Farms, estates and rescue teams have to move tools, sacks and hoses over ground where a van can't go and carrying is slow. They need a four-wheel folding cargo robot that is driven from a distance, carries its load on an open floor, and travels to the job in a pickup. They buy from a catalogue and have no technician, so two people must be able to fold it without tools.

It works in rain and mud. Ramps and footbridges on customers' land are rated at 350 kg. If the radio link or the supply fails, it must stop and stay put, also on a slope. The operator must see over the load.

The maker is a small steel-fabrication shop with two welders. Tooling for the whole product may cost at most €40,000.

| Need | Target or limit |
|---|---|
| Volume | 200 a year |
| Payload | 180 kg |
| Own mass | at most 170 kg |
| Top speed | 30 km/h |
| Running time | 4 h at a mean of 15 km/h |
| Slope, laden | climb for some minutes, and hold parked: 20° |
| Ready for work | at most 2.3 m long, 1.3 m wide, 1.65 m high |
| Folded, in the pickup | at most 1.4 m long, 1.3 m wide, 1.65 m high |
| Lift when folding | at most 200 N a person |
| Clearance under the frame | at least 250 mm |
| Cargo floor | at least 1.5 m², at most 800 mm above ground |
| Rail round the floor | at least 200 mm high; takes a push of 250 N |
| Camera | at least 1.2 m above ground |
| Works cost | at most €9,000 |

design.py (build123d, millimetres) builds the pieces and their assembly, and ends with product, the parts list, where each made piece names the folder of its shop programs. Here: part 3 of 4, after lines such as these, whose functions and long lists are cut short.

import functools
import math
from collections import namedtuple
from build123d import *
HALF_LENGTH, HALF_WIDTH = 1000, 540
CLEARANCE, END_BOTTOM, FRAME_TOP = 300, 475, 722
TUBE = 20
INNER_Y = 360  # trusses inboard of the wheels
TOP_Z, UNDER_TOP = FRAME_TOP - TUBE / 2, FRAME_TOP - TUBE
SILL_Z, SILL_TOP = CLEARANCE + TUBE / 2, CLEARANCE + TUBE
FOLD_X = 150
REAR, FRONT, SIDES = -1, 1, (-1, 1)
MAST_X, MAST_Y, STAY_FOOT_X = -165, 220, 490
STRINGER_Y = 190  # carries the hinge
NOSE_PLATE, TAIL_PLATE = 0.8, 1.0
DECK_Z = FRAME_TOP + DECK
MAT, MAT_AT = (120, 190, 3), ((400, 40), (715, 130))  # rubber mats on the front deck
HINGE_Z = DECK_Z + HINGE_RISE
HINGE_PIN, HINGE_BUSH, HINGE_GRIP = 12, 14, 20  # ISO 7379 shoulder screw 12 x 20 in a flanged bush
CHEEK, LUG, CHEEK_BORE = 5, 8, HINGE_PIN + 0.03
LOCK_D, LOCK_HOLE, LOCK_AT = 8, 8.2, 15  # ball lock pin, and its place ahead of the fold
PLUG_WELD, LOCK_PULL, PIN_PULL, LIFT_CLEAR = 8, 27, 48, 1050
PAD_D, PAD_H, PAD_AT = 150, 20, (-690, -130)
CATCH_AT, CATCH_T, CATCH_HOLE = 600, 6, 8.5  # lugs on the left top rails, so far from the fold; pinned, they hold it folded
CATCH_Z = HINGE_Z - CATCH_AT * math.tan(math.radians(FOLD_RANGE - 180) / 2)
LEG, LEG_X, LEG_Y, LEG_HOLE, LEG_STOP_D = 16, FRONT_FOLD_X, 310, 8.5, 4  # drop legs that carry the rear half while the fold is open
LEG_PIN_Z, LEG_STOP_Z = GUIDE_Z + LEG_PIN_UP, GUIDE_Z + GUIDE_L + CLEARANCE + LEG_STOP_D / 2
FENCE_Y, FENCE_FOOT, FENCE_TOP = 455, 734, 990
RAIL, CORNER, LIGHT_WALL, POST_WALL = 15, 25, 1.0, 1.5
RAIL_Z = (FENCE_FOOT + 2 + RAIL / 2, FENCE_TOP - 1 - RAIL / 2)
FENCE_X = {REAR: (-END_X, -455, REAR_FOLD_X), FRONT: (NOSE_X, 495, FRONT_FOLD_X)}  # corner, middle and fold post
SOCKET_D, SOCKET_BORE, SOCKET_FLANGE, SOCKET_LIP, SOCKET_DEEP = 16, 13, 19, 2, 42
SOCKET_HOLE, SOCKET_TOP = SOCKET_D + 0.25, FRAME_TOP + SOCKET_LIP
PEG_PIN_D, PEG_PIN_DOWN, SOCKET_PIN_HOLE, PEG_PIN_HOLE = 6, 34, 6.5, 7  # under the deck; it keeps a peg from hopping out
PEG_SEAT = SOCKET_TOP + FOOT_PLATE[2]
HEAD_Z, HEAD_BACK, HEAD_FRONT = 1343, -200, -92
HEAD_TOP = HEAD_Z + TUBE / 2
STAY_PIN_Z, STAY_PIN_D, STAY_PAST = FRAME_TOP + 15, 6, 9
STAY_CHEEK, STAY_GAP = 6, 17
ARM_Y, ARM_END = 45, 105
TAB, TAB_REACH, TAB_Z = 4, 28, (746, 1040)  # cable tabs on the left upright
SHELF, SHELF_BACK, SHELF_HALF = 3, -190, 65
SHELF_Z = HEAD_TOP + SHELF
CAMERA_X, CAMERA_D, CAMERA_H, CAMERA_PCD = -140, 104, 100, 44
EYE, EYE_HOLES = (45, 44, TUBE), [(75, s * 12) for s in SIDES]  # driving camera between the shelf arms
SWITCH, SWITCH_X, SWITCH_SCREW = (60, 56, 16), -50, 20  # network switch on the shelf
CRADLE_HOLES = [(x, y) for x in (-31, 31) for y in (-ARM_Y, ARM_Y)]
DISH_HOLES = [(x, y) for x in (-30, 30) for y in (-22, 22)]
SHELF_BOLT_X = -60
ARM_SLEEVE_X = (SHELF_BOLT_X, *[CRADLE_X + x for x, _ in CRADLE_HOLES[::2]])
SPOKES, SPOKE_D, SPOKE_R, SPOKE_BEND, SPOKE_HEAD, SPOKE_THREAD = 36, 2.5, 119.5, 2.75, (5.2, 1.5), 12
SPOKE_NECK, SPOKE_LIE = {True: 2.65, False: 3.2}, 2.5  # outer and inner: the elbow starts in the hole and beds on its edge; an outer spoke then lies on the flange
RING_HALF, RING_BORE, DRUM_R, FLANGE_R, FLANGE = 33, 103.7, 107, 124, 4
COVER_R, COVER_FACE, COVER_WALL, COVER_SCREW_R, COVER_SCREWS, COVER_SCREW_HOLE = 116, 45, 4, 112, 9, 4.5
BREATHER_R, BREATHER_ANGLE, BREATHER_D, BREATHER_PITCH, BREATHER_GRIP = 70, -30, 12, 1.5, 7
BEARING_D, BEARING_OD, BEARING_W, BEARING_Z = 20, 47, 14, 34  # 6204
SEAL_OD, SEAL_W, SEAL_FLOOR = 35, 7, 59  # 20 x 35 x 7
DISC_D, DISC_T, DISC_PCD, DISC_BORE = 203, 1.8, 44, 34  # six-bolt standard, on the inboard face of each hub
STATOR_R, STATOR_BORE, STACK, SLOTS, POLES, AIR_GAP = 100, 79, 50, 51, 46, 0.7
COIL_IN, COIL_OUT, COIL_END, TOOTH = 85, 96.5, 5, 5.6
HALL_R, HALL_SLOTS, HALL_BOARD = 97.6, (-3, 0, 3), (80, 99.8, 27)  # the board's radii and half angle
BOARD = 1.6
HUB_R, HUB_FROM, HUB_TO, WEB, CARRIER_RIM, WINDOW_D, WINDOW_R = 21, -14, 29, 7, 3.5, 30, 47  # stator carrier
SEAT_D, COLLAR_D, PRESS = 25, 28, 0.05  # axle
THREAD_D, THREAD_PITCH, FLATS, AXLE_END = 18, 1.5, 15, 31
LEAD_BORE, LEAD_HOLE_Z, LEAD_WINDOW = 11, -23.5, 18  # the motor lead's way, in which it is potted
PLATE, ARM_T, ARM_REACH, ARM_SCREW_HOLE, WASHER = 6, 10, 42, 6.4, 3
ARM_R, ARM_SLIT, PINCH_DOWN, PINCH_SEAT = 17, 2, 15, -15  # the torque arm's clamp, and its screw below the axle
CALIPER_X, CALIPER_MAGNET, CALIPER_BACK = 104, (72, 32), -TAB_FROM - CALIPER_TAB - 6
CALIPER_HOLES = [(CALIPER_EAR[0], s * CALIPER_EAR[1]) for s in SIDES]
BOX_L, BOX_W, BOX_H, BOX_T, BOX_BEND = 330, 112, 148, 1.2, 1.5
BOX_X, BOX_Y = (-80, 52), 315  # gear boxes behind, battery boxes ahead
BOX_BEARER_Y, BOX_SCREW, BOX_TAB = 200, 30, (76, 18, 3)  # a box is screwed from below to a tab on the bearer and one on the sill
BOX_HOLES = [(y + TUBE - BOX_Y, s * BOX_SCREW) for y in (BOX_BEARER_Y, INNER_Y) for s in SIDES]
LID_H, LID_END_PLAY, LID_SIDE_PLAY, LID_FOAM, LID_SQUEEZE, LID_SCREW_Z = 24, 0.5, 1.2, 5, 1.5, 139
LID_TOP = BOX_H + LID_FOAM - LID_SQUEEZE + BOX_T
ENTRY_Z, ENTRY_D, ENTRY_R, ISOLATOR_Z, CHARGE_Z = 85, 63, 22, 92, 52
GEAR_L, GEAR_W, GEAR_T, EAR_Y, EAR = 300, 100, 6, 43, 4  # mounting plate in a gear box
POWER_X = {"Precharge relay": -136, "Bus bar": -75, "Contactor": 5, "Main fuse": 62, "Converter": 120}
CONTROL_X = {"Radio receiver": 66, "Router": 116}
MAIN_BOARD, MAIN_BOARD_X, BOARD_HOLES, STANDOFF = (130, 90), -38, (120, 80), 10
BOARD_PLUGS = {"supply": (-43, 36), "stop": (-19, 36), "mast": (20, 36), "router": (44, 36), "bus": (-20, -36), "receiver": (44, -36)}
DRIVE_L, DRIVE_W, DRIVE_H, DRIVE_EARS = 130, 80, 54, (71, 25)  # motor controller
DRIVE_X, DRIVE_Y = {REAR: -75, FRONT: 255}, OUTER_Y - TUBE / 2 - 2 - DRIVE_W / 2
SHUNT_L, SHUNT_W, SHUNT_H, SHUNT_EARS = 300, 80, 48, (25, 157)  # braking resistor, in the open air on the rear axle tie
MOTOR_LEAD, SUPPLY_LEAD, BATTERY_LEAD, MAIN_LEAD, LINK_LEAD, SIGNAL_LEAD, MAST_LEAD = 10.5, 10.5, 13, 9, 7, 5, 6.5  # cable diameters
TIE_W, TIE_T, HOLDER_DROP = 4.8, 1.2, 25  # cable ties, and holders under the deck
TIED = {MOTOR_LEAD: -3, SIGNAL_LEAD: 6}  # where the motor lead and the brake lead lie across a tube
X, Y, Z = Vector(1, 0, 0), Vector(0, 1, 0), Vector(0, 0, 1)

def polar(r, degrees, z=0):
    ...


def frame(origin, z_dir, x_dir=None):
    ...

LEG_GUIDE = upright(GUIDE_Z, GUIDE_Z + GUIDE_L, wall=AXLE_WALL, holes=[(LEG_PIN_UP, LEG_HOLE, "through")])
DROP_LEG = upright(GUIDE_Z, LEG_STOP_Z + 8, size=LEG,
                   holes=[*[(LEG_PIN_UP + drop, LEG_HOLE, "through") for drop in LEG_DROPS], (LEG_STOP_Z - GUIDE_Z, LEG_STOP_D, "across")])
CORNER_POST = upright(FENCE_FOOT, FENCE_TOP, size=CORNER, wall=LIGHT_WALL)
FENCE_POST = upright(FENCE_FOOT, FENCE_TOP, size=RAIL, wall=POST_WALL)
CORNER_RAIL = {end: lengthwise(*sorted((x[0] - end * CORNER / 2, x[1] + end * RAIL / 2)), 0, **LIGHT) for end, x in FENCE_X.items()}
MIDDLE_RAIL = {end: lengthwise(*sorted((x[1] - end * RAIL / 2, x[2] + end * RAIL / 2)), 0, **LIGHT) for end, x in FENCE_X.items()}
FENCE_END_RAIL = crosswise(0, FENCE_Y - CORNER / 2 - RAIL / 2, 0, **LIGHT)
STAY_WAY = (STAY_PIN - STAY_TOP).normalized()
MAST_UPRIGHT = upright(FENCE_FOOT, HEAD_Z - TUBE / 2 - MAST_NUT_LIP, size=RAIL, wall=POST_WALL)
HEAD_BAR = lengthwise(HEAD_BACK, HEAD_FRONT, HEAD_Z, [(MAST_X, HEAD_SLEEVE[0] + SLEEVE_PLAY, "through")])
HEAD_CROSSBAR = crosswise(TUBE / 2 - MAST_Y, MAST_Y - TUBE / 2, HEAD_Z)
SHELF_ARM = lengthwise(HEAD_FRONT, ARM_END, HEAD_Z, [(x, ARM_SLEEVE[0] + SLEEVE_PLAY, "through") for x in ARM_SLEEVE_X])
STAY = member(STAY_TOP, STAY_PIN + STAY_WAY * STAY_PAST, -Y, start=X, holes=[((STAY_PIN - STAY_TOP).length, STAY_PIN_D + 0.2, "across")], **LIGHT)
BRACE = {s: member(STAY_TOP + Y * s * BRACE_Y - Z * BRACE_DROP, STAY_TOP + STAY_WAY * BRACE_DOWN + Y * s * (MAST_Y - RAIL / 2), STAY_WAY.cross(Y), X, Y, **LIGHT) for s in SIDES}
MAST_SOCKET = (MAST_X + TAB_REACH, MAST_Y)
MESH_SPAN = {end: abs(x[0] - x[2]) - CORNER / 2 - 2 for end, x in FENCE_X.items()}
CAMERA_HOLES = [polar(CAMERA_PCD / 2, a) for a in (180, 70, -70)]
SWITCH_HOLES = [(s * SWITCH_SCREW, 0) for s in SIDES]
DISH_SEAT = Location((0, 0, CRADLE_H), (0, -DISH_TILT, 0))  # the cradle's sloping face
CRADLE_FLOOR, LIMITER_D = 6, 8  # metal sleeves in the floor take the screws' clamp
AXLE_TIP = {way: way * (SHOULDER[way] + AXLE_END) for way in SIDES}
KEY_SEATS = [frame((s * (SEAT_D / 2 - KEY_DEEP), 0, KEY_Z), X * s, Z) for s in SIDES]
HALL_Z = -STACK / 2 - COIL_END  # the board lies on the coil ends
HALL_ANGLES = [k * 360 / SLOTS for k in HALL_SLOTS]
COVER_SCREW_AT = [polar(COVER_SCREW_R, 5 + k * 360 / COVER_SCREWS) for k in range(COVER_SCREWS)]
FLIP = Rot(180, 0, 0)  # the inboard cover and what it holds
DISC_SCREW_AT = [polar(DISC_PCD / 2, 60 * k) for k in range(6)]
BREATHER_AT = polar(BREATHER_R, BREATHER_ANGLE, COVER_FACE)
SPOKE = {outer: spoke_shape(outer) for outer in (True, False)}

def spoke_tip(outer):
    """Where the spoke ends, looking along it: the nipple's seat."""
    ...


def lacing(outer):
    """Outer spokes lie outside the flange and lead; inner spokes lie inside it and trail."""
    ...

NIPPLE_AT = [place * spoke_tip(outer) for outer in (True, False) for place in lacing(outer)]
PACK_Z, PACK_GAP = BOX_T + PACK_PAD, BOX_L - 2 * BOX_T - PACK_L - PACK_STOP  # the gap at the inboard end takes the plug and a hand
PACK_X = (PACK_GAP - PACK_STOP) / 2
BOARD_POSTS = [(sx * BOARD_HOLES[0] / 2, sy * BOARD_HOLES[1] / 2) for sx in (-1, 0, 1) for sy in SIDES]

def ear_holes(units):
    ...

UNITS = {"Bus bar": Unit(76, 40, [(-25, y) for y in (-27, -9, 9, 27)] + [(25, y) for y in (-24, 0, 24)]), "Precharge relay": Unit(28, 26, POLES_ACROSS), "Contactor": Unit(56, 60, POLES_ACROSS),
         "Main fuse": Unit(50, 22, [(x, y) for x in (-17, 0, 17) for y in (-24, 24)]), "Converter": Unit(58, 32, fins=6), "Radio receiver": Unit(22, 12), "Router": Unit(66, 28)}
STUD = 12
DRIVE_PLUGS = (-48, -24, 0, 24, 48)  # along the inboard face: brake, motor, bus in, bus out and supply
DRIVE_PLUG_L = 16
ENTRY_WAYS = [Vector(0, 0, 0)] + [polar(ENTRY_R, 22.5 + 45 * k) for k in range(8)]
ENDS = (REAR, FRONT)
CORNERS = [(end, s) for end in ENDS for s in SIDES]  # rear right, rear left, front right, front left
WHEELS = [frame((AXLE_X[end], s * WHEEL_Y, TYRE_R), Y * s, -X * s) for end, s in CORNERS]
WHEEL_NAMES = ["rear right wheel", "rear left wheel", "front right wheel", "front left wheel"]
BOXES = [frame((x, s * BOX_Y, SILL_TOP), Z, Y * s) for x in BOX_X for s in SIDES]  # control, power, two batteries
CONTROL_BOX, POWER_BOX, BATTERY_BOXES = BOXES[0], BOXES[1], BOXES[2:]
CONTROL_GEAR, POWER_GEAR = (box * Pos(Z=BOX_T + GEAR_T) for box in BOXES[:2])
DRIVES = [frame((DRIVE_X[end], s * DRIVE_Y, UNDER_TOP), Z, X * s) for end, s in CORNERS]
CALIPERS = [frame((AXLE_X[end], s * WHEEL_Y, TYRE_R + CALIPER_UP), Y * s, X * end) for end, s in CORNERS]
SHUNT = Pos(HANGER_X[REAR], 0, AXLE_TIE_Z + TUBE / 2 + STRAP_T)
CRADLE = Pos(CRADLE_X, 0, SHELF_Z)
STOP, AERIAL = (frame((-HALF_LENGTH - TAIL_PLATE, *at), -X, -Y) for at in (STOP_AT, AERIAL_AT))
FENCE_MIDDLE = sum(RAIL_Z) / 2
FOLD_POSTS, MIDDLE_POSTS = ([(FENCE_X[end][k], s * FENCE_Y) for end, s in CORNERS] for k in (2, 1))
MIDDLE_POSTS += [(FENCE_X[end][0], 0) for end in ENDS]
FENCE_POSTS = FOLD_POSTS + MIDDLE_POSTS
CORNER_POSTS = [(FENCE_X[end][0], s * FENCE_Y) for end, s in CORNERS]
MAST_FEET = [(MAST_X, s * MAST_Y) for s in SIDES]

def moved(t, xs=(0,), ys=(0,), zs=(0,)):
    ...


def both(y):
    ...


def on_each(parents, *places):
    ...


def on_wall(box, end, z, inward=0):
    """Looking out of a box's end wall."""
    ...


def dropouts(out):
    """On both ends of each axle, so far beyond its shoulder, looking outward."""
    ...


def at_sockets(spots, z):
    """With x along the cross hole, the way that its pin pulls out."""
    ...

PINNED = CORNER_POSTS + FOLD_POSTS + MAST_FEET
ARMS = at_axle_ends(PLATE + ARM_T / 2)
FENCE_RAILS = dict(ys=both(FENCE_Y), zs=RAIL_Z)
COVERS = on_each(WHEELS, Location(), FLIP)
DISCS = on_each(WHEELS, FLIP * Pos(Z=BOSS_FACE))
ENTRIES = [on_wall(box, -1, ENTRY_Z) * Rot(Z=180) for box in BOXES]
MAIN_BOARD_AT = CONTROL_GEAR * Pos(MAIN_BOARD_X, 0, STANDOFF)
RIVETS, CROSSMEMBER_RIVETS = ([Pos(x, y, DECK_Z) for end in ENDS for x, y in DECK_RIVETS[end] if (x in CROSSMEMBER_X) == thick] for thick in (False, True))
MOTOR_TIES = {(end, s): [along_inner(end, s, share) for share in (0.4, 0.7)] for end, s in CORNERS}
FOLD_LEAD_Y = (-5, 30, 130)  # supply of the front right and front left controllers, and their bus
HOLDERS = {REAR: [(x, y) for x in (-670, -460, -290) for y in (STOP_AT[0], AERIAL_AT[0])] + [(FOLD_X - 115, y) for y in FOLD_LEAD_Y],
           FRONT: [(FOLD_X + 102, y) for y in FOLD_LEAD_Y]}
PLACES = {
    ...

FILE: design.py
    "Socket": at_sockets(PINNED, FRAME_TOP),
    "Hinge bush": [frame((FOLD_X, s * (STRINGER_Y - 0.5 + LUG / 2), HINGE_Z), Y * s) for s in SIDES],
    "Hinge pin": [frame((FOLD_X, s * (STRINGER_Y + HINGE_GRIP / 2), HINGE_Z), -Y * s) for s in SIDES],
    "Hinge washer": [frame((FOLD_X, s * (STRINGER_Y + HINGE_GRIP / 2), HINGE_Z), Y * s) for s in SIDES],
    "Hinge nut": [frame((FOLD_X, s * (STRINGER_Y + HINGE_GRIP / 2 + 2), HINGE_Z), Y * s) for s in SIDES],
    "Lock pin": [frame((FOLD_X + LOCK_AT, s * (INNER_Y + TUBE / 2), SILL_Z), Y * s, X) for s in SIDES],
    "Catch pin": [frame((FOLD_X - CATCH_AT, HALF_WIDTH, CATCH_Z), Y, X)],
    "Leg guide": moved(LEG_GUIDE, [LEG_X], both(LEG_Y)),
    "Drop leg": moved(DROP_LEG, [LEG_X], both(LEG_Y)),
    "Leg foot": [Pos(LEG_X, y, CLEARANCE) for y in both(LEG_Y)],
    "Leg stop": [frame((LEG_X, y, LEG_STOP_Z), Y) for y in both(LEG_Y)],
    "Leg pin": [frame((LEG_X + TUBE / 2, y, LEG_PIN_Z), X, Z) for y in both(LEG_Y)],
    "Rear deck": [Pos(Z=FRAME_TOP)],
    "Front deck": [Pos(Z=FRAME_TOP)],
    "Deck rivet": RIVETS,
    "Rivet mandrel": RIVETS,
    "Crossmember rivet": CROSSMEMBER_RIVETS,
    "Crossmember mandrel": CROSSMEMBER_RIVETS,
    "Fold pad": [Pos(*PAD_AT, DECK_Z)],
    "Deck mat": [Pos(x, y, DECK_Z) for x, y in MAT_AT],

    "Corner post": [Pos(x, y) * CORNER_POST.place for x, y in CORNER_POSTS],
    "Fence post": [Pos(x, y) * FENCE_POST.place for x, y in FENCE_POSTS],
    "Rear corner rail": moved(CORNER_RAIL[REAR], **FENCE_RAILS),
    "Front corner rail": moved(CORNER_RAIL[FRONT], **FENCE_RAILS),
    "Rear middle rail": moved(MIDDLE_RAIL[REAR], **FENCE_RAILS),
    "Front middle rail": moved(MIDDLE_RAIL[FRONT], **FENCE_RAILS),
    "Fence end rail": moved(FENCE_END_RAIL, [FENCE_X[end][0] for end in ENDS], (CORNER / 2 - FENCE_Y, RAIL / 2), RAIL_Z),
    **{name: [frame((FENCE_X[end][2] + end * MESH_SPAN[end] / 2, s * (FENCE_Y - RAIL / 2), FENCE_MIDDLE), -Y * s, X * s) for s in SIDES]
       for name, end in (("Rear mesh", REAR), ("Front mesh", FRONT))},
    "End mesh": [frame((FENCE_X[end][0] - end * RAIL / 2, 0, FENCE_MIDDLE), -X * end, -Y * end) for end in ENDS],
    "Corner peg": at_sockets(CORNER_POSTS, PEG_SEAT),
    "Fence peg": at_sockets(FOLD_POSTS, PEG_SEAT),
    "Post foot": [Pos(x, y, PEG_SEAT) for x, y in MIDDLE_POSTS],
    "Foot plate": [Pos(x, y, SOCKET_TOP) for x, y in CORNER_POSTS + FENCE_POSTS],
    "Corner cap": [Pos(x, y, FENCE_TOP) for x, y in CORNER_POSTS],
    "Post cap": [Pos(x, y, FENCE_TOP) for x, y in FENCE_POSTS],

    "Mast upright": moved(MAST_UPRIGHT, [MAST_X], both(MAST_Y)),
    "Mast peg": at_sockets(MAST_FEET, PEG_SEAT),
    "Mast foot plate": [Pos(x, y, SOCKET_TOP) for x, y in MAST_FEET],
    "Mast nut": [Pos(x, y, HEAD_Z - TUBE / 2) for x, y in MAST_FEET],
    "Cable tab": [Pos(*MAST_SOCKET, z) for z in TAB_Z],
    "Head bar": moved(HEAD_BAR, ys=both(MAST_Y)),
    "Head crossbar": moved(HEAD_CROSSBAR, [HEAD_FRONT - TUBE / 2]),
    "Shelf arm": moved(SHELF_ARM, ys=both(ARM_Y)),
    "Head sleeve": [Pos(x, y, HEAD_TOP - TUBE) for x, y in MAST_FEET],
    "Arm sleeve": [Pos(x, y, HEAD_TOP - TUBE) for x in ARM_SLEEVE_X for y in both(ARM_Y)],
    "Mast stay": moved(STAY, ys=both(MAST_Y)),
    "Right brace": [BRACE[-1].place],
    "Left brace": [BRACE[1].place],
    "Bar cap": [frame((x, y, HEAD_Z), X * end, Y) for end, x, half in ((REAR, HEAD_BACK, MAST_Y), (FRONT, ARM_END, ARM_Y)) for y in both(half)],
    "Thumb screw": [Pos(x, y, HEAD_TOP) for x, y in MAST_FEET],
    "Stay pin": [frame((STAY_FOOT_X, s * (MAST_Y + STAY_GAP / 2 + STAY_CHEEK), STAY_PIN_Z), Y * s, X) for s in SIDES],
    "Peg pin": on_each(at_sockets(PINNED, FRAME_TOP - PEG_PIN_DOWN), frame(X * SOCKET_D / 2, X, Z)),
    "Shelf": [Pos(Z=HEAD_TOP)],
    "Shelf bolt": [Pos(SHELF_BOLT_X, y, SHELF_Z) for y in both(ARM_Y)],
    "Shelf nut": [frame((SHELF_BOLT_X, y, HEAD_Z - TUBE / 2), -Z) for y in both(ARM_Y)],
    "Cradle": [CRADLE],
    "Cradle insert": [CRADLE * frame((x, y, 0), -Z) for x, y in CRADLE_HOLES],
    "Cradle screw, nylon patch": [CRADLE * frame((x, y, -SHELF - TUBE), -Z) for x, y in CRADLE_HOLES],
    "Cradle sleeve": [CRADLE * DISH_SEAT * Pos(x, y, -CRADLE_FLOOR) for x, y in DISH_HOLES],
    "Satellite terminal": [CRADLE * DISH_SEAT],
    "Terminal screw, nylon patch": [CRADLE * DISH_SEAT * frame((x, y, -CRADLE_FLOOR), -Z) for x, y in DISH_HOLES],
    "Camera": [Pos(CAMERA_X, 0, SHELF_Z)],
    "Camera cap": [Pos(CAMERA_X, 0, SHELF_Z)],
    "Camera windows": [Pos(CAMERA_X, 0, SHELF_Z)],
    "Network switch": [Pos(SWITCH_X, 0, SHELF_Z)],
    "Driving camera": [Pos(Z=HEAD_TOP)],
    "Camera screw, thread lock": [frame(p + (CAMERA_X, 0, HEAD_TOP), -Z) for p in CAMERA_HOLES] + [frame((SWITCH_X + x, y, HEAD_TOP), -Z) for x, y in SWITCH_HOLES]
                                 + [Pos(x, y, SHELF_Z) for x, y in EYE_HOLES],
    "Cable grommet": [Pos(*MAST_SOCKET, TAB_Z[1])],
    "Mast plug": [frame((*MAST_SOCKET, TAB_Z[0]), -Z)],
    "Mast plug nut": [Pos(*MAST_SOCKET, TAB_Z[0] + TAB)],
    "Mast socket": [Pos(*MAST_SOCKET, DECK_Z)],

    "Axle": WHEELS,
    "Key": on_each(WHEELS, *KEY_SEATS),
    "Stator carrier": WHEELS,
    "Circlip": on_each(WHEELS, Pos(Z=HUB_TO)),
    "Motor stator": WHEELS,
    "Motor winding": WHEELS,
    "Hall sensor": on_each(WHEELS, *[Rot(Z=a) for a in HALL_ANGLES]),
    "Hall board": on_each(WHEELS, Pos(Z=HALL_Z) * FLIP),
    "Rotor ring": WHEELS,
    "Motor rotor magnets": WHEELS,
    "Hub cover": COVERS,
    "Cover screw, thread lock": on_each(COVERS, *[Pos(p + Z * (RING_HALF + FLANGE)) for p in COVER_SCREW_AT]),
    "Breather": on_each(COVERS, Pos(BREATHER_AT)),
    "Bearing inner ring": on_each(COVERS, Pos(Z=BEARING_Z)),
    "Bearing outer ring": on_each(COVERS, Pos(Z=BEARING_Z)),
    "Shaft seal": on_each(COVERS, Pos(Z=SEAL_FLOOR) * FLIP),
    "Outer spoke": on_each(WHEELS, *lacing(True)),
    "Inner spoke": on_each(WHEELS, *lacing(False)),
    "Nipple": on_each(WHEELS, *NIPPLE_AT),
    "Rim": WHEELS,
    "Rim band": WHEELS,
    "Inner tube": WHEELS,
    "Tyre": WHEELS,
    "Brake disc": DISCS,
    "Disc screw, thread lock": on_each(DISCS, *[Pos(p + Z * DISC_T) for p in DISC_SCREW_AT]),
    "Brake caliper": CALIPERS,
    "Caliper screw, thread lock": on_each(CALIPERS, *[frame((x, y, CALIPER_BACK), -Z) for x, y in CALIPER_HOLES]),
    "Torque arm": ARMS,
    "Pinch screw, thread lock": on_each(ARMS, frame((PINCH_SEAT, -PINCH_DOWN, 0), -X)),
    "Torque arm screw, thread lock": on_each(dropouts(PLATE + ARM_T), Pos(X=-ARM_REACH)),
    "Axle washer": dropouts(PLATE + ARM_T),
    "Axle nut, thread lock": dropouts(PLATE + ARM_T + WASHER),

    "Control box": [CONTROL_BOX],
    "Power box": [POWER_BOX],
    "Battery box": BATTERY_BOXES,
    "Box side": on_each(BOXES, *[frame((0, s * (BOX_W / 2 - BOX_T), 0), Y * s, -X * s) for s in SIDES]),
    "Clinch nut": [on_wall(box, end, LID_SCREW_Z, BOX_T) * FLIP for box in BOXES for end in SIDES],
    "Floor nut": on_each(BOXES, *[Pos(x, y, BOX_T) for x, y in BOX_HOLES]),

    "Box screw, thread lock": on_each(BOXES, *[frame((x, y, -BOX_TAB[2]), -Z) for x, y in BOX_HOLES]),
    "Box lid": on_each(BOXES, Pos(Z=LID_TOP) * FLIP),
    "Lid foam": on_each(BOXES, Pos(Z=BOX_H - LID_SQUEEZE)),
    "Lid screw, thread lock": [on_wall(box, end, LID_SCREW_Z, -LID_END_PLAY - BOX_T) for box in BOXES for end in SIDES],
    "Control entry": ENTRIES[:1],
    "Power entry": ENTRIES[1:2],
    "Battery socket": ENTRIES[2:],
    "Battery socket nut": on_each(ENTRIES[2:], Pos(Z=-BOX_T) * FLIP),
    "Pack pad": on_each(BATTERY_BOXES, Pos(Z=BOX_T)),
    "Pack stop": on_each(BATTERY_BOXES, Pos(BOX_T + (PACK_GAP - BOX_L) / 2, 0, PACK_Z), frame((BOX_L / 2 - BOX_T, 0, BOX_H / 2), -X, Z)),
    "Pack liner": on_each(BATTERY_BOXES, *[frame((PACK_X, s * (BOX_W / 2 - BOX_T), BOX_H / 2), -Y * s, X) for s in SIDES]),
    "Battery pack": on_each(BATTERY_BOXES, Pos(PACK_X, 0, PACK_Z)),
    "Control plate": [CONTROL_BOX * Pos(Z=BOX_T)],
    "Power plate": [POWER_BOX * Pos(Z=BOX_T)],
    **{name: [CONTROL_GEAR * Pos(X=x)] for name, x in CONTROL_X.items()},
    **{name: [POWER_GEAR * Pos(X=x)] for name, x in POWER_X.items()},
    "Gear screw, nylon patch": [gear * Pos(x, y, EAR + 0.5) for gear, units in ((CONTROL_GEAR, CONTROL_X), (POWER_GEAR, POWER_X)) for x, y in ear_holes(units)],
    "Standoff": [MAIN_BOARD_AT * Pos(x, y, -STANDOFF) for x, y in BOARD_POSTS],
    "Control board": [MAIN_BOARD_AT],
    "Board screw, thread lock": [MAIN_BOARD_AT * Pos(x, y, BOARD) for x, y in BOARD_POSTS],
    "Isolator switch": [on_wall(POWER_BOX, 1, ISOLATOR_Z, BOX_T) * FLIP],
    "Isolator nut": [on_wall(POWER_BOX, 1, ISOLATOR_Z)],
    "Charge socket": [on_wall(POWER_BOX, 1, CHARGE_Z)],
    "Panel nut": [on_wall(POWER_BOX, 1, CHARGE_Z, BOX_T) * FLIP, AERIAL * Pos(Z=-TAIL_PLATE) * FLIP, frame((*MAST_SOCKET, FRAME_TOP), -Z)],
    "Motor controller": DRIVES,
    "Controller screw, thread lock": on_each(DRIVES, *[frame((x, y, -2), -Z) for x in both(DRIVE_EARS[0]) for y in both(DRIVE_EARS[1])]),
    "Shunt regulator": [SHUNT],
    "Shunt screw, thread lock": [SHUNT * Pos(x, y, 2) for x in both(SHUNT_EARS[0]) for y in both(SHUNT_EARS[1])],
    "Emergency stop body": [STOP],
    "Emergency stop head": [STOP],
    "Emergency stop nut": [STOP * Pos(Z=-TAIL_PLATE) * FLIP],
    "Emergency stop contacts": [STOP],
    "Aerial": [AERIAL],
    "Cable tie": [place for ties in MOTOR_TIES.values() for place in ties],
    "Cable holder": [Pos(x, y, FRAME_TOP) for end in ENDS for x, y in HOLDERS[end]],
}
COPIES = {}


def copies(name, piece):
    placed = [place * piece for place in PLACES[name]]
    COPIES.update({f"{name}-{k}": shape for k, shape in enumerate(placed, 1)})
    return placed


# ================================================================ the product
def each(name, *numbers):
    return [f"{name}-{k}" for k in numbers or range(1, len(PLACES[name]) + 1)]


def every(*names):
    return [copy for name in names for copy in each(name)]


def share(k, *names, of=4):
    """The copies of these pieces that belong to the k-th wheel, box or side, from 0."""
    return [copy for name in names for count in [len(PLACES[name]) // of] for copy in each(name)[k * count:(k + 1) * count]]


@functools.cache
def bounds(copy):
    return COPIES[copy].bounding_box(optimal=False)


def half(end, *names):
    """The copies of these pieces on that side of the fold."""
    return [copy for copy in every(*names) if (bounds(copy).center().X - FOLD_X) * end > 0]


def meeting(kind, table, within):
    """A join wherever a copy of a piece meets, in the same body, a copy of one of the pieces listed with it."""
    def meet(a, b):
        return all(p < q + 0.3 for p, q in zip((*bounds(a).min, *bounds(b).min), (*bounds(b).max, *bounds(a).max)))

    return [[a, b, kind] for name, others in table.items() for a in each(name) for b in every(*others)
            if any(a in body and b in body for body in within) and meet(a, b)]


def paired(kind, name, other):
    """Each copy of the first piece with its own copy of the second."""
    count = len(PLACES[name]) // len(PLACES[other])
    return [[copy, each(other)[k // count], kind] for k, copy in enumerate(each(name))]


def place_of(copy):
    name, number = copy.rsplit("-", 1)
    return Plane(PLACES[name][int(number) - 1])


def put(names, way=None, travel=60):
    names = [names] if isinstance(names, str) else names
    return {"put": names, "from": list(way), "travel": travel} if way else {"put": names}


def routed(names, *moves):
    return {"put": [names] if isinstance(names, str) else names, "path": [list(move) for move in moves]}


def on_axis(names, travel=40, way=1):
    """Copies that go in along their own z; those that look the same way go in together."""
    steps = {}
    for copy in names:
        steps.setdefault(tuple(round(v * way, 6) for v in place_of(copy).z_dir), []).append(copy)
    return [put(group, Vector(axis), travel) for axis, group in steps.items()]


def by_side(names, travel=60):
    """Copies that go in from their own side of the robot."""
    return [put([copy for copy in names if bounds(copy).center().Y * s > 0], Y * s, travel) for s in SIDES]


def group(name, steps):
    return {"group": name, "steps": steps}


def cable(d, body, *points, finish="black rubber"):
    """A lead along straight runs with round corners. A name among the points changes the body; the lead hangs free past the next corner."""
    spots, free = [], []
    for point in points:
        if isinstance(point, str):
            body, free = point, [len(spots)]
        else:
            spots.append((body, Vector(point)))
    runs = [b - a for (_, a), (_, b) in zip(spots, spots[1:])]
    ways = [run.normalized() for run in runs]
    needs = [0, *[3.6 * d * math.tan(math.radians(a.get_angle(b)) / 2) + 0.5 for a, b in zip(ways, ways[1:])], 0]
    fits = [min(1, (run.length - 0.5) / (needs[k] + needs[k + 1] + 0.01)) for k, run in enumerate(runs)]
    through = [[spots[0][0], list(spots[0][1]), list(ways[0])]]
    for k, (body, corner) in enumerate(spots[1:-1], 1):
        back = needs[k] * min(fits[k - 1], fits[k])
        if k not in free:
            through += [[body, list(corner - ways[k - 1] * back), list(ways[k - 1])], [body, list(corner + ways[k] * back), list(ways[k])]]
    return {"d": d, "finish": finish, "through": [*through, [spots[-1][0], list(spots[-1][1]), list(ways[-1])]]}


def at(place, *point):
    return (place * Pos(*point)).position


def thread(male, d, pitch, start, end):
    return {"male": male, "d": d, "pitch": pitch, "from": list(start), "to": list(end)}


def made(material, finish, *names, **more):
    return {name: {"folder": name.lower().replace(" ", "_"), "material": material, "finish": finish, **more} for name in names}


def bought(what, material, finish, grams, *threads, **more):
    return {"bought": what, "material": material, "finish": finish, "grams": grams, **({"threads": list(threads)} if threads else {}), **more}


def panel_thread(d, length):
    return thread(True, d, 1.5, (0, 0, 0), (0, 0, -length))


def panel_nut(d, height, grams):
    return bought(f"panel locknut M{d} x 1.5", "stainless steel 304", "stainless steel", grams, thread(False, d, 1.5, (0, 0, 0), (0, 0, height)))


OLIVE, BLACK, STEEL, MILD = "#3a3f2d paint", "#1c1d1a paint", "structural steel S355", "mild steel S235"
FRAME_TUBES = ["Rear top rail", "Front top rail", "Rear inner rail", "Front inner rail", "Rear stringer", "Front stringer", "Crossmember", "Deck bearer", "Mast bearer", "Cross tube", "Tie",
               "End rail", "Tail rail", "End post", "Mullion", "Upright", "Short upright", "Hanger", "Rear diagonal", "Front diagonal", "Rear rising rail", "Front rising rail",
               "Rear end stay", "Front end stay", "Rear sill", "Front sill", "Lock sill", "Box bearer", "Bay brace", "Rear floor brace", "Front floor brace", "Knee brace"]
FRAME_FITTINGS = ["End sheet", "Nose plate", "Tail plate", "Stop guard", "Grip", "Axle plate", "Caliper tab", "Controller strap", "Shunt strap", "Box tab", "Hinge cheek", "Hinge lug", "Stay cheek",
                  "Catch lug", "Socket"]
LEG_PARTS = ["Drop leg", "Leg foot", "Leg stop"]
FENCE_TUBES = ["Corner post", "Fence post", "Rear corner rail", "Front corner rail", "Rear middle rail", "Front middle rail", "Fence end rail"]
FENCE_FITTINGS = ["Rear mesh", "Front mesh", "End mesh", "Corner peg", "Fence peg", "Post foot", "Foot plate", "Corner cap", "Post cap"]
MAST_TUBES = ["Mast upright", "Head bar", "Head crossbar", "Shelf arm", "Head sleeve", "Arm sleeve", "Mast stay", "Right brace", "Left brace"]
MAST_FITTINGS = ["Mast peg", "Mast foot plate", "Mast nut", "Cable tab", "Bar cap", "Thumb screw", "Shelf", "Shelf bolt", "Shelf nut", "Cradle", "Cradle insert", "Cradle screw, nylon patch", "Cradle sleeve",
                 "Satellite terminal", "Terminal screw, nylon patch", "Camera", "Camera cap", "Camera windows", "Driving camera", "Network switch", "Camera screw, thread lock",
                 "Cable grommet", "Mast plug", "Mast plug nut"]
FIXED_IN_HUB = ["Axle", "Key", "Stator carrier", "Circlip", "Motor stator", "Motor winding", "Hall sensor", "Hall board", "Bearing inner ring",
                "Torque arm", "Torque arm screw, thread lock", "Pinch screw, thread lock", "Axle washer", "Axle nut, thread lock", "Brake caliper", "Caliper screw, thread lock"]
TURNING = ["Rotor ring", "Motor rotor magnets", "Hub cover", "Cover screw, thread lock", "Breather", "Bearing outer ring", "Shaft seal", "Brake disc", "Disc screw, thread lock",
           "Outer spoke", "Inner spoke", "Nipple", "Rim", "Rim band", "Inner tube", "Tyre"]
RIVET_PARTS = ["Deck rivet", "Rivet mandrel", "Crossmember rivet", "Crossmember mandrel"]
SIDE_NAMES = ("right", "left")
PIN_NAMES = {**{pin: [f"{side} {pin.lower()}" for side in SIDE_NAMES] for pin in ("Lock pin", "Leg pin", "Stay pin")}, "Catch pin": ["catch pin"],
             "Peg pin": [f"{side} {post} pin" for post in ("rear corner", "front corner", "rear fence", "front fence", "mast") for side in SIDE_NAMES]}
TOP_RAILS = ["Rear top rail", "Front top rail", "Rear inner rail", "Front inner rail"]
SILLS = ["Rear sill", "Front sill", "Lock sill"]
LOWER_RAILS = ["Rear rising rail", "Front rising rail"]
WELDS = {  # MIG fillets on the tubes, stitches on the sheets, tacks on the mesh
    "Tail rail": ["Rear top rail", "Rear inner rail"],
    "End rail": ["Front top rail", "Rear end stay", "Front end stay"],
    "End post": ["End rail", "Tail rail"],
    "Mullion": ["End rail", "Tail rail"],
    "Crossmember": [*TOP_RAILS, "Rear stringer", "Front stringer", "End rail"],
    "Deck bearer": ["Rear inner rail", "Front inner rail", "Front stringer"],
    "Mast bearer": ["Rear inner rail", "Rear stringer"],
    "Tie": TOP_RAILS + SILLS,
    "Cross tube": ["Rear sill", "Lock sill", "Hanger", "Box bearer", "Bay brace", "Rear floor brace", "Front floor brace", "Shunt strap", "Leg guide"],
    "Knee brace": ["Hanger", "Deck bearer"],
    "Box tab": ["Rear sill", "Box bearer"],
    "Catch lug": TOP_RAILS[:2],
    "Stop guard": ["Tail plate"],
    "Grip": ["End rail"],
    "Drop leg": ["Leg foot"],
    "Upright": TOP_RAILS[:1] + ["Crossmember"] + SILLS,
    "Short upright": ["Rear inner rail", "Rear rising rail"],
    "Hanger": TOP_RAILS + LOWER_RAILS + ["Rear end stay", "Front end stay"],
    "Rear diagonal": TOP_RAILS + LOWER_RAILS,
    "Front diagonal": TOP_RAILS + LOWER_RAILS,
    "Rear rising rail": SILLS,
    "Front rising rail": SILLS,
    "End sheet": ["End rail", "Tail rail", "End post", "Mullion"],
    "Nose plate": ["End rail", "Mullion"],
    "Tail plate": ["End rail", "Tail rail", "Mullion"],
    "Axle plate": ["Hanger", "Rear diagonal", "Front diagonal", *LOWER_RAILS],
    "Caliper tab": ["Hanger"],
    "Controller strap": TOP_RAILS,
    "Hinge cheek": ["Rear stringer", "Crossmember"],
    "Hinge lug": ["Front stringer", "Crossmember"],
    "Stay cheek": ["Deck bearer"],
    "Spigot": SILLS,
    "Socket": ["Tail rail", "Crossmember", "Mast bearer"],
    "Corner post": ["Rear corner rail", "Front corner rail", "Fence end rail", "Corner peg"],
    "Fence post": [*FENCE_TUBES[2:], "Fence peg", "Post foot"],
    "Foot plate": ["Corner peg", "Fence peg", "Post foot"],
    "Mast foot plate": ["Mast peg"],
    "Rear mesh": ["Rear corner rail", "Rear middle rail"],
    "Front mesh": ["Front corner rail", "Front middle rail"],
    "End mesh": ["Fence end rail"],
    "Mast upright": ["Mast peg", "Mast nut", "Cable tab"],
    "Head bar": ["Head crossbar", "Mast stay", "Head sleeve"],
    "Shelf arm": ["Arm sleeve"],
    "Head crossbar": ["Shelf arm", "Right brace", "Left brace"],
    "Mast stay": ["Right brace", "Left brace"],
}
MOTOR = "frameless brushless outer-rotor motor 200 x 50, 51 slots, 46 poles, 48 V 1.75 kW, 68 N m, 200 N m peak"
RIVET_UNIT = "blind rivet 4 x 6, dome, aluminium, grip 1 to 3"
STOP_UNIT = "emergency stop button 22 mm, 40 mm head, twist release, 2 NC, potted with a four-core lead, IP67"
CAMERA_UNIT = "all-round turret network camera 104 x 100, 12 V 5 W, IP67"
LOCK_PIN = "ball lock pin 8 x 20, L handle, stainless, 28 kN double shear"
PIECES = {
    **made(STEEL, OLIVE, *FRAME_TUBES, *FENCE_TUBES, *MAST_TUBES, "Caliper tab", "Controller strap", "Stay cheek", "Spigot", "Socket", "Mast nut", "Cable tab", "Axle plate", "Hinge cheek", "Hinge lug",
           "Stop guard", "Shunt strap", "Box tab", "Catch lug", "Leg guide", "Drop leg", "Leg foot", "Post foot"),
    **made("alloy steel 42CrMo4", OLIVE, "Corner peg", "Fence peg"),
    "Mast peg": {"folder": "fence_peg", "material": "alloy steel 42CrMo4", "finish": OLIVE},
    **made("steel DC01", OLIVE, "End sheet", "Nose plate", "Tail plate", "Foot plate"),
    "Mast foot plate": {"folder": "foot_plate", "material": "steel DC01", "finish": OLIVE},
    **made("alloy steel 42CrMo4", OLIVE, "Torque arm"),
    **made("aluminium 5052-H32", OLIVE, "Rear deck", "Front deck", "Shelf", "Control box", "Power box", "Battery box", "Box side", "Box lid"),
    **made("aluminium 6061-T6", "aluminium", "Control plate", "Power plate"),
    **made("rubber EPDM", "black rubber", "Fold pad", "Deck mat"),
    **made("foam", "black foam", "Lid foam", "Pack pad", "Pack stop", "Pack liner"),
    **made("ASA", "#22251c plastic", "Cradle"),
    **made("alloy steel 42CrMo4", "blackened steel", "Axle"),
    **made("aluminium A356", "aluminium", "Stator carrier"),
    **made("aluminium A356", "#32352b paint", "Hub cover"),
    **made(MILD, "#282a23 paint", "Rotor ring"),
    **made("stainless steel 420", "blackened steel", "Brake disc"),
    **made("FR4", "green", "Hall board", "Control board"),
    "Rear mesh": bought("welded wire mesh 40 x 46 x 2, cut 1115 x 244", MILD, OLIVE, 278),
    "Front mesh": bought("welded wire mesh 40 x 46 x 2, cut 795 x 244", MILD, OLIVE, 198),
    "End mesh": bought("welded wire mesh 40 x 46 x 2, cut 881 x 244", MILD, OLIVE, 219),
    "Grip": bought("weld-on bow handle, round steel 12, centres 120, height 55", MILD, OLIVE, 180),
    "Corner cap": bought("tube end plug for tube 25 x 25 x 1", "HDPE", "#2c3024 plastic", 4),
    "Post cap": bought("tube end plug for tube 15 x 15 x 1.5", "HDPE", "#2c3024 plastic", 1.5),
    "Bar cap": bought("tube end plug for tube 20 x 20 x 1", "HDPE", "#2c3024 plastic", 2.5),
    "Hinge bush": bought("flanged plain bush 12 x 14 x 9, flange 20, plastic", "filled pa6 with solid lubricant", "dark grey plastic", 0.8),
    "Hinge pin": bought("shoulder screw 12 x 20, M10, ISO 7379, 12.9", "alloy steel 12.9", "blackened steel", 40, thread(True, 10, 1.5, (0, 0, -3), (0, 0, -16))),
    "Hinge washer": {"bought": "ISO7089 M10", "finish": "blackened steel"},
    "Hinge nut": {"bought": "ISO7040 M10", "finish": "blackened steel"},
    **dict.fromkeys(["Lock pin", "Leg pin", "Catch pin"], bought(LOCK_PIN, "stainless steel 304", "stainless steel", 25)),
    "Leg stop": bought("spring pin 4 x 22, ISO 8752", "spring steel", "blackened spring steel", 1.4),
    "Stay pin": bought("detent pin 6 x 30 with ring, stainless, 17 kN double shear", "stainless steel 304", "stainless steel", 11),
    "Peg pin": bought("detent pin 6 x 20 with ring, stainless, 17 kN double shear", "stainless steel 304", "stainless steel", 9),
    **dict.fromkeys(["Deck rivet", "Crossmember rivet"], bought(RIVET_UNIT, "aluminium AlMg3.5", OLIVE, 0.29, set=True)),
    **dict.fromkeys(["Rivet mandrel", "Crossmember mandrel"], bought(RIVET_UNIT, "mild steel", "zinc steel", 0.29, set=True)),
    "Cable tie": bought("cable tie 4.8 wide, black weatherproof nylon, cut short", "pa66", "black plastic", 0.8, flexible=True),
    "Cable holder": bought("self-adhesive stand-off cable holder 25 x 25 x 25, with its tie", "pa66", "black plastic", 3),
    "Thumb screw": bought("knurled thumb screw M6 x 30, with tall collar and nylon patch, head 20 x 36", "stainless steel 303", "blackened steel", 60, thread(True, 6, 1, (0, 0, 0), (0, 0, -30))),
    **{name: {"bought": size, "finish": "blackened steel"} for size, names in {
        "ISO7380 M3x6": ["Board screw, thread lock"], "ISO7380 M4x6": ["Lid screw, thread lock", "Controller screw, thread lock", "Shunt screw, thread lock"],
        "ISO7380 M4x8": ["Cover screw, thread lock", "Camera screw, thread lock"], "ISO7380 M4x10": ["Gear screw, nylon patch"],
        "ISO7380 M5x10": ["Disc screw, thread lock"], "ISO7380 M5x12": ["Terminal screw, nylon patch"], "ISO7380 M5x30": ["Shelf bolt", "Cradle screw, nylon patch"],
        "ISO7380 M6x16": ["Torque arm screw, thread lock"], "ISO7380 M6x14": ["Caliper screw, thread lock"], "ISO7380 M5x8": ["Box screw, thread lock"],
        "ISO7040 M5": ["Shelf nut"], "ISO4762 M6x30": ["Pinch screw, thread lock"],
    }.items() for name in names},
    "Axle washer": bought("washer 19 x 34 x 3, ISO 7089, 300 HV", "steel C45", "blackened steel", 15),
    "Axle nut, thread lock": bought("thin hexagon nut M18 x 1.5, ISO 8675, class 05", "steel C45", "blackened steel", 28, thread(False, THREAD_D, THREAD_PITCH, (0, 0, 0), (0, 0, 9))),
    "Cradle insert": {"bought": "INSERT M5x8"},
    "Cradle sleeve": bought("compression limiter 5.3 x 8 x 6, stainless", "stainless steel 304", "stainless steel", 1.3),
    "Clinch nut": {"bought": "CLINCH M4"},
    "Floor nut": {"bought": "CLINCH M5"},
    "Bearing inner ring": {"bought": "BEARING 6204"},
    "Bearing outer ring": {"bought": "BEARING 6204"},
    "Shaft seal": bought("rotary shaft seal 20 x 35 x 7, type A, nbr", "rubber", "black rubber", 10),
    "Breather": bought("pressure balance vent plug M12 x 1.5, with sealing face, nylon", "pa6", "#32352b plastic", 3, panel_thread(BREATHER_D, BREATHER_GRIP)),
    "Key": bought("parallel key DIN6885 A 8 x 7 x 32, steel C45", "steel C45", "bright steel", 13),
    "Circlip": bought("shaft circlip DIN 471 25 x 1.2, groove 23.9 x 1.3", "spring steel", "blackened spring steel", 1.8, flexible=True),
    "Motor stator": bought(MOTOR, "electrical steel M270-35A", "steel", 2800),
    "Motor winding": bought(MOTOR, "copper", "copper", 1130),
    "Motor rotor magnets": bought(MOTOR, "neodymium", "nickel", 675),
    "Hall sensor": bought("Hall sensor latch, TO-92 flat, 5 V, the wheel's encoder", "epoxy", "black plastic", 0.2),
    **{name: bought(f"J-bend spoke {SPOKE_D} x {SPOKE[outer].leg + 4 + SPOKE_LIE * outer:.0f}, elbow for a {FLANGE} mm flange, stainless, black", "stainless steel 304", "blackened steel", 4.8,
                    thread(True, SPOKE_D, 0.45, spoke_tip(outer).position, at(spoke_tip(outer), 0, 0, -SPOKE_THREAD)), flexible=True) for name, outer in (("Outer spoke", True), ("Inner spoke", False))},
    "Rim": bought("motorcycle rim 18 x 1.85, 36 holes drilled to the lacing, aluminium, black", "aluminium 6061-T6", BLACK, 1260),
    "Nipple": bought("spoke nipple M2.5 x 15, brass", "brass", "blackened steel", 2, thread(False, SPOKE_D, 0.45, (0, 0, 0), (0, 0, 2 - SPOKE_THREAD))),
    "Tyre": bought("knobby motorcycle tyre 100/90-18", "rubber NR", "#1f201c rubber", 3200),
    "Rim band": bought("rim band 18 inch x 19", "rubber", "black rubber", 35),
    "Inner tube": bought("inner tube 100/90-18 with valve", "rubber", "black rubber", 560),
    "Brake caliper": bought("spring-applied disc brake caliper, floating 3 mm each way, latching hand release, 145 N m on a 203 disc, 48 V coil, 58 W for 0.5 s, 6 W hold, IP66",
                            "aluminium", BLACK, 1400),
    "Standoff": bought("male-female hexagon standoff M3 x 10, 5.5 across flats, brass", "brass", "brass", 2,
                       thread(True, 3, 0.5, (0, 0, 0), (0, 0, 0.5 - GEAR_T)), thread(False, 3, 0.5, (0, 0, STANDOFF), (0, 0, STANDOFF - 6))),
    "Battery pack": bought("lithium-ion battery pack 14S5P, 50.4 V 25 Ah, 1260 Wh, with protection board, fuse, thermistor, keyed plug and lifting strap", "PVC", "blue plastic", 5400),
    **dict.fromkeys(["Control entry", "Power entry"], bought("split cable entry grommet 63 mm, 9 ways, with strain relief, IP65", "rubber EPDM", "black rubber", 30)),
    "Battery socket": bought("battery connector socket with its plug, two poles, keyed, 80 V 100 A, IP67", "pa66", "black plastic", 60, panel_thread(25, 18)),
    "Battery socket nut": panel_nut(25, 5, 11),
    "Cable grommet": bought("rubber grommet 16 x 8 x 4", "rubber EPDM", "black rubber", 2),
    "Panel nut": panel_nut(16, 4, 4),
    "Mast plug nut": panel_nut(16, 4, 4),
    "Isolator nut": panel_nut(22, 5, 9),
    "Mast plug": bought("blind-mate connector plug, 8 pins, keyed, floating 2 mm each way, 30 V 5 A, IP67", "pa66", "black plastic", 15, panel_thread(16, 14)),
    "Mast socket": bought("blind-mate connector socket, 8 pins, keyed, with O-ring, 30 V 5 A, IP67 open and mated", "pa66", "black plastic", 15, panel_thread(16, 16)),
    "Charge socket": bought("charge connector socket with cap, keyed, 60 V 15 A, IP65 capped", "pa66", "black plastic", 20, panel_thread(16, 14)),
    "Aerial": bought("puck antenna, mobile network and radio control, IP67", "ASA", "black plastic", 60, panel_thread(16, 12)),
    "Isolator switch": bought("two-pole battery isolator switch 80 V 200 A, IP65", "pa6", "red plastic", 170, panel_thread(22, 14)),
    "Emergency stop body": bought(STOP_UNIT, "pa6", "yellow plastic", 14, panel_thread(22, 13)),
    "Emergency stop head": bought(STOP_UNIT, "pa6", "red plastic", 14),
    "Emergency stop nut": bought("fixing ring M22 x 1.5, sold with the button", "pa6", "grey plastic", 4, thread(False, 22, 1.5, (0, 0, 0), (0, 0, 6))),
    "Emergency stop contacts": bought(STOP_UNIT, "pa6", "grey plastic", 45),
    "Bus bar": bought("fused two-pole bus bar block 80 V 200 A, with four fuses of 50 A and one of 80 A", "pa6", "black plastic", 260),
    "Shunt regulator": bought("shunt regulator 60 V with finned braking resistor and thermal cut-out, 7 kW for 3 s, 1 kW lasting in moving air, IP65", "aluminium", BLACK, 1500),
    "Precharge relay": bought("precharge relay with 100 ohm resistor, 12 V coil", "pa6", "grey plastic", 60),
    "Contactor": bought("sealed contactor 100 V 200 A, 12 V 3 W coil", "pa6", "black plastic", 350),
    "Main fuse": bought("three-way bolt-down fuse holder, 70 V, with fuses of 175 A, 20 A and 5 A", "pa6", "black plastic", 120),
    "Converter": bought("DC-DC converter 36 to 75 V in, 12 V 12 A out, with a 7.5 A output fuse", "aluminium", "aluminium", 260),
    "Radio receiver": bought("radio control receiver 868 MHz, 5 V 0.5 W, external antenna", "ABS", "black plastic", 25),
    "Router": bought("mobile network router and video computer with inertial sensor, 12 V 7 W, external antenna", "aluminium", "dark grey paint", 150),
    "Motor controller": bought("sine-wave motor controller 80 V, 40 A supply, 155 A phase peak, CAN, safe torque off, brake output, keyed plugs, IP67", "aluminium", "#d9dad6 paint", 550),
    "Satellite terminal": bought("flat satellite terminal 298 x 259, 12 V 30 W, IP65", "ASA", "#4a4d42 paint", 1100, *[thread(False, 5, 0.8, (x, y, 0), (x, y, 9)) for x, y in DISH_HOLES]),
    "Camera": bought(CAMERA_UNIT, "aluminium", "#44473d paint", 330, *[thread(False, 4, 0.7, p, p + Z * 8) for p in CAMERA_HOLES]),
    "Camera cap": bought(CAMERA_UNIT, "aluminium", "#7d7f7a paint", 80),
    "Camera windows": bought(CAMERA_UNIT, "PC", "black plastic", 10),
    "Driving camera": bought("wide-angle network camera 45 x 44 x 20, 12 V 2 W, IP67", "aluminium", BLACK, 70, *[thread(False, 4, 0.7, (x, y, 0), (x, y, -8)) for x, y in EYE_HOLES]),
    "Network switch": bought("four-port Ethernet switch that passes on 12 V, 1 W, IP67", "aluminium", BLACK, 90, *[thread(False, 4, 0.7, (x, y, 0), (x, y, 8)) for x, y in SWITCH_HOLES]),
}


def weld_half(end):
    """One half of the frame, in its jig."""
    def add(way, travel, *names):
        return [put(found, way, travel) for name in names if (found := half(end, name))]

    steps = [put(half(end, *TOP_RAILS[:2])), *add(Z, 40, "Crossmember", "Tail rail")]
    steps += [put("End rail-3", Z, 40)] if end == FRONT else []
    steps += add(Z, 40, *TOP_RAILS[2:], "Deck bearer", "Mast bearer", "Rear stringer", "Front stringer", "Controller strap")
    steps += [put([c for c in half(end, "Tie") if bounds(c).min.Z > SILL_TOP], Z, 40), *add(-Z, 60, "End post", "Mullion"), put(f"End rail-{1 + (end > 0)}", -Z, 60)]
    steps += add(-Z, 60, "Hanger", "Upright", "Short upright", "Rear diagonal", "Front diagonal", *LOWER_RAILS, "Rear end stay", "Front end stay", *SILLS)
    steps += [put([c for c in half(end, "Tie", "Cross tube") if bounds(c).min.Z < SILL_TOP], -Z, 40), put(f"Cross tube-{4 + (end > 0)}", X * end, 40), *add(X * end, 40, "Knee brace")]
    steps += add(-Z, 40, "Box bearer", "Bay brace", "Rear floor brace", "Front floor brace", "Box tab")
    steps += [put(every("Spigot", "Leg guide"), X, 60)] if end == REAR else []
    steps += by_side(half(end, "Axle plate"), 30) + add(X * end, 40, "Caliper tab", "End sheet", "Nose plate", "Tail plate", "Stop guard", "Grip")
    return steps + add(Z, 50, "Shunt strap", "Socket", "Hinge cheek", "Hinge lug", "Stay cheek", "Catch lug")


def build_wheel(k):
    out, name = Plane(WHEELS[k]).z_dir, WHEEL_NAMES[k]

    def own(*names):
        return share(k, *names)

    stator = [put(own("Axle")), *on_axis(own("Key"), 20), put(own("Stator carrier"), out, 150), put(own("Circlip"), out, 110),
              put(own("Motor stator", "Motor winding"), -out, 130), put(own("Hall sensor"), -out, 20), put(own("Hall board"), -out, 20)]
    covers = [group(f"{name} cover {j}", [put(own("Hub cover")[j]), put(own("Breather")[j], out * way, 20), put(own("Shaft seal")[j], -out * way, 40),
                                          put([own("Bearing inner ring")[j], own("Bearing outer ring")[j]], -out * way, 30)])
              for j, way in enumerate((1, -1))]
    steps = [put(own("Rotor ring")), put(own("Motor rotor magnets"), out, 60), put(own("Rim"), out, 80), *on_axis(own("Inner spoke"), 12, -1), *on_axis(own("Outer spoke"), 12, -1),
             *on_axis(own("Nipple"), 35), put(own("Rim band"), out, 100), put(own("Inner tube"), out, 100), put(own("Tyre"), out, 120),
             covers[0], put(f"@{name} cover 0", out, 40), *on_axis(own("Cover screw, thread lock")[:COVER_SCREWS], 20),
             group(f"{name} stator", stator), put(f"@{name} stator", -out, 200),
             covers[1], put(f"@{name} cover 1", -out, 90), *on_axis(own("Cover screw, thread lock")[COVER_SCREWS:], 20),
             put(own("Brake disc"), -out, 60), *on_axis(own("Disc screw, thread lock"), 20)]
    return [group(name, steps), put(f"@{name}", -Z, 420)]


def weld_fence(end):
    posts = half(end, "Corner post", "Fence post")
    steps = [put(posts), put(half(end, *FENCE_TUBES[2:]), Z, 300), put(half(end, "Corner peg", "Fence peg", "Post foot"), -Z, 30), put(half(end, "Foot plate"), -Z, 60)]
    return steps + on_axis(half(end, "Rear mesh", "Front mesh"), 30) + on_axis(half(end, "End mesh"), 30) + [put(half(end, "Corner cap", "Post cap"), Z, 20)]


def fit_box(k):
    """A box is filled and shut on the bench, slid in through the side truss, and screwed on from below."""
    out, shell = Plane(BOXES[k]).x_dir, ["Control box-1", "Power box-1", *each("Battery box")][k]
    steps = [put(shell), *on_axis(share(k, "Box side"), 20), *[routed(nut, place_of(nut).z_dir * 10, Z * 30) for nut in share(k, "Clinch nut")], put(share(k, "Floor nut"), Z, 160)]
    if k < 2:
        plate, units = (("Control plate", CONTROL_X), ("Power plate", POWER_X))[k]
        screws = each("Gear screw, nylon patch")[:2 * len(CONTROL_X)] if k == 0 else each("Gear screw, nylon patch")[2 * len(CONTROL_X):]
        gear = [put(each(plate)), put(every(*units), Z, 20), put(screws, Z, 80)]
        gear += [put(each(name), Z, 30) for name in ("Standoff", "Control board", "Board screw, thread lock") if k == 0]
        steps += [group(plate, gear), put(f"@{plate}", Z, 160), put(["Control entry-1", "Power entry-1"][k], -out, 20)]
        steps += [put("Charge socket-1", out, 30), routed("Panel nut-1", -out * 25, Z * 120), routed("Isolator switch-1", -out * 45, Z * 120), put("Isolator nut-1", out, 50)] if k == 1 else []
    else:
        pad, stops, liners, socket, nut, pack = (share(k - 2, name, of=2) for name in ("Pack pad", "Pack stop", "Pack liner", "Battery socket", "Battery socket nut", "Battery pack"))
        steps += [put(pad, Z, 160), routed(stops[0], out * 10, Z * 160), routed(stops[1], -out * 10, Z * 160), put(liners, Z, 160), put(socket, -out, 30), routed(nut, out * 25, Z * 90), put(pack, Z, 160)]
    steps += [group(f"lid {k + 1}", [put(share(k, "Box lid")), put(share(k, "Lid foam"), -Z, 30)]), put(f"@lid {k + 1}", Z, 40), *on_axis(share(k, "Lid screw, thread lock"), 20)]
    return [group(f"box {k + 1}", steps), routed(f"@box {k + 1}", Z * 5, *([X * 45] if k < 2 else []), out * 450), put(share(k, "Box screw, thread lock"), -Z, 30)]


def fit_controller(k):
    out = Y * CORNERS[k][1]
    way_in = (-Z * 30, *([X * 100] if k < 2 else []), out * 200)
    return [routed(share(k, "Motor controller"), *way_in), routed(share(k, "Controller screw, thread lock"), -Z * 70, *way_in[1:])]


def fit_deck(end, name):
    fittings = [put(every("Fold pad", "Mast socket"), Z, 30), put("Panel nut-3", -Z, 25)] if end == REAR else [put(each("Deck mat"), Z, 20)]
    return [group(name, [put(each(name)), put(half(end, "Cable holder"), -Z, 40), *fittings]), put(f"@{name}", Z, 60), put(half(end, *RIVET_PARTS), Z, 30)]


def fit_legs():
    steps = [step for k in range(2) for leg, foot in [share(k, "Drop leg", "Leg foot", of=2)] for step in (group(leg, [put(leg), put(foot, -Z, 20)]), put(f"@{leg}", -Z, 420))]
    return steps + by_side(each("Leg stop"), 25) + [put(each("Leg pin"), X, 40)]


def build_mast():
    uprights = [group(f"upright {k + 1}", [put(share(k, "Mast upright", of=2)), put(share(k, "Mast peg", of=2), -Z, 30), put(share(k, "Mast foot plate", of=2), -Z, 60),
                                          put(share(k, "Mast nut", of=2), Z, 30), *([put(each("Cable tab"), X, 30)] if k else [])]) for k in range(2)]
    terminal = [put(each("Cradle")), put(each("Cradle insert"), -Z, 15), *on_axis(each("Cradle sleeve"), 15),
                *on_axis(each("Satellite terminal"), 30), *on_axis(each("Terminal screw, nylon patch"), 40)]
    return [put(each("Head crossbar")), *by_side(each("Head bar"), 30), put(every("Shelf arm", "Mast stay"), X, 40), put(every("Right brace", "Left brace"), STAY_WAY.cross(Y), 40),
            put(every("Head sleeve", "Arm sleeve"), Z, 30), *on_axis(each("Bar cap"), 20), uprights[0], put("@upright 1", -Z, 30),
            uprights[1], put("@upright 2", -Z, 30), put(each("Thumb screw"), Z, 45),
            put(each("Shelf"), Z, 20), put(each("Shelf bolt"), Z, 40), put(each("Shelf nut"), -Z, 20),
            put(every("Camera", "Camera cap", "Camera windows", "Network switch"), Z, 40), put(each("Driving camera"), -Z, 30), *on_axis(each("Camera screw, thread lock"), 20),
            group("terminal", terminal), put("@terminal", Z, 40), put(each("Cradle screw, nylon patch"), -Z, 40),
            put(each("Cable grommet"), Z, 15), put(each("Mast plug"), -Z, 30), put(each("Mast plug nut"), Z, 25)]


def assembly_order():
    steps = [*weld_half(REAR), group("front half", weld_half(FRONT) + on_axis(each("Hinge bush"), 20)), put("@front half", X, 80),
             *on_axis(each("Hinge pin"), 50), *on_axis(each("Hinge washer"), 25), *on_axis(each("Hinge nut"), 25), *[routed(pin, place_of(pin).z_dir * 45, -Z * 60) for pin in each("Lock pin")],
             *fit_legs(), put(each("Shunt regulator"), -X, 100), put(each("Shunt screw, thread lock"), Z, 60)]
    for k in range(4):
        steps += build_wheel(k)
    steps += [put(arm, Plane(place).z_dir, 40) for arm, place in zip(each("Torque arm"), dropouts(0))]
    for name in ("Torque arm screw, thread lock", "Axle washer", "Axle nut, thread lock", "Pinch screw, thread lock"):
        steps += on_axis(each(name), 40)
    steps += [*[put(half(end, "Brake caliper"), X * end, 60) for end in ENDS], *on_axis(each("Caliper screw, thread lock"), 40)]
    for fit in (fit_box, fit_controller):
        steps += [step for k in range(4) for step in fit(k)]
    steps += [put(every("Emergency stop body", "Emergency stop head", "Aerial"), -X, 60), routed(["Emergency stop nut-1", "Panel nut-2"], X * 30, Z * 100),
              routed(each("Emergency stop contacts"), X * 20, Z * 100), {"put": each("Cable tie"), "in_place": "tied"}, *fit_deck(REAR, "Rear deck"), *fit_deck(FRONT, "Front deck")]
    for end, name in ((REAR, "rear fence"), (FRONT, "front fence")):
        steps += [group(name, weld_fence(end)), put(f"@{name}", Z, 60)]
    return steps + [group("mast", build_mast()), put("@mast", Z, 60), *[step for name in ("Stay pin", "Peg pin", "Catch pin") for step in on_axis(each(name), PIN_PULL)]]


# ================================================================ harness
HALVES = {REAR: "rear half", FRONT: "front half"}
UNDER_BEARERS = FRAME_TOP - HOLDER_DROP
BOX_MOUTH = BOX_Y - BOX_L / 2


def on_tie(tie, d):
    return at(tie, 0, TIED[d], (TUBE + d) / 2 + 0.1)


def into_drive(k, plug):
    """The last points of a lead to a controller. Its plugs count from the wheel: brake, motor, bus, bus, supply."""
    end, s = CORNERS[k]
    tip = Vector(DRIVE_X[end] - end * DRIVE_PLUGS[plug], s * (DRIVE_Y - DRIVE_W / 2 - DRIVE_PLUG_L), UNDER_TOP - DRIVE_H / 2)
    return [tip - Y * s * (95, 115, 130, 140, 160)[plug], tip]


def entry(s, way, out):
    """On the line through a way of a gear box's entry, so far outside the wall. Way 0 is the middle one."""
    return at(ENTRIES[s > 0], *ENTRY_WAYS[way] + Z * out)


def down_to(way, terminal):
    """From a way of the control box's entry along the box, and down onto a terminal."""
    inside = entry(-1, way, -12)
    return [inside, Vector(terminal.X, terminal.Y, inside.Z), terminal]


def level_to(way, terminal):
    """From a way of the power box's entry to a lug that lies level on its stud."""
    return [entry(1, way, -20), terminal - Y * 16, terminal]


def unit_top(name, x=0, y=0):
    return at(PLACES[name][0], x, y, UNITS[name].height)


def on_top(name, x, y):
    """Where a wire that lies on the unit ends."""
    return unit_top(name, x, y) + Z * 1.2


def stud(name, k):
    return unit_top(name, *UNITS[name].studs[k]) + Z * (STUD - 3)


def board_plug(name):
    return at(MAIN_BOARD_AT, *BOARD_PLUGS[name], BOARD)


def arch(d, a, b, finish="black rubber"):
    """A link from one terminal up, over and down to another."""
    top = max(a.Z, b.Z) + 3.6 * d + 2
    return cable(d, HALVES[REAR], a, (a.X, a.Y, top), (b.X, b.Y, top), b, finish=finish)


def by_wall(d, a, b, beside, finish="red plastic"):
    """A wire in the power box, which runs along a side wall so far from the box's middle."""
    x = BOX_X[0] + beside
    return cable(d, HALVES[REAR], a, (x, a.Y, a.Z), (x, b.Y, b.Z), b, finish=finish)


def fold_loop(y):
    """A lead hangs free between the halves, close under the hinge."""
    return [(FOLD_X - 75, y, UNDER_BEARERS), HALVES[FRONT], (FOLD_X, y, UNDER_BEARERS - 170), (FOLD_X + 75, y, UNDER_BEARERS)]


def wheel_leads(k):
    """The motor's lead and its cores, and the brake's lead."""
    (end, s), wheel = CORNERS[k], WHEELS[k]
    low, high = (on_tie(tie, MOTOR_LEAD) for tie in MOTOR_TIES[end, s])
    up, sheath = (high - low).normalized(), LEAD_HOLE_Z - 18
    outside = at(wheel, 0, 0, AXLE_TIP[-1] - 55)
    leads = [cable(MOTOR_LEAD, HALVES[end], at(wheel, 0, 0, sheath), outside, low - up * 45, high + up * 45, *into_drive(k, 1))]
    for x, y, d, angle, colour in ((2, 2, 4, 35, "yellow"), (2, -2, 4, -35, "green"), (-2, -2, 4, -15, "blue"), (-2, 2, 3, 0, "grey")):  # three phases, and the Hall lead
        z = LEAD_HOLE_Z + 4 - x
        goal = polar(COIL_IN - 5, angle, -STACK / 2 - 2.5) if angle else Vector(HALL_BOARD[0], 0, HALL_Z - BOARD / 2)
        points = [(x, y, sheath - 4), (x, y, z), (COLLAR_D, y, z), (goal.X * 0.62, goal.Y * 0.62, HALL_Z + 0.5), goal - Z * 2 * (angle != 0)]
        leads.append(cable(d, HALVES[end], *[at(wheel, *point) for point in points], finish=f"{colour} plastic"))
    low, high = (on_tie(tie, SIGNAL_LEAD) for tie in MOTOR_TIES[end, s])
    coil = at(CALIPERS[k], CALIPER_X - 22, 0, CALIPER_BACK - CALIPER_MAGNET[1])
    return leads + [cable(SIGNAL_LEAD, HALVES[end], coil, coil - Y * s * 30, low - up * 85 - Y * s * 12, low - up * 20, high + up * 75, *into_drive(k, 0))]


def supply_leads():
    """From the bus bar's fuses to the four controllers and the shunt regulator."""
    ways = {0: (6, 165), 1: (5, 125), 2: (7, BOX_MOUTH - FOLD_LEAD_Y[0]), 3: (8, BOX_MOUTH - FOLD_LEAD_Y[1])}  # each controller's way in the entry, and where its lead turns up
    leads = []
    for k, (way, out) in ways.items():
        end, s = CORNERS[k]
        bend, last = entry(1, way, out), into_drive(k, 4)
        points = [*level_to(way, stud("Bus bar", 8 - way))[::-1], bend]
        if end == REAR:
            points += [bend + (-55, 0, 90), (last[0].X, s * 120, last[0].Z - 70), *last]
        else:
            points += [bend + (50, 0, 90), (-20, bend.Y, UNDER_BEARERS), *fold_loop(bend.Y), (FOLD_X + 160, bend.Y, UNDER_BEARERS), (FOLD_X + 160, s * 120, last[0].Z - 30), *last]
        leads.append(cable(SUPPLY_LEAD, HALVES[REAR], *points))
    bend = entry(1, 4, 70)
    shunt = at(SHUNT, SHUNT_W / 2, bend.Y, SHUNT_H / 4)
    return leads + [cable(BATTERY_LEAD, HALVES[REAR], stud("Bus bar", 5), stud("Bus bar", 5) - Y * 20, entry(1, 4, -45), bend, bend - X * 120, shunt + X * 80, shunt)]
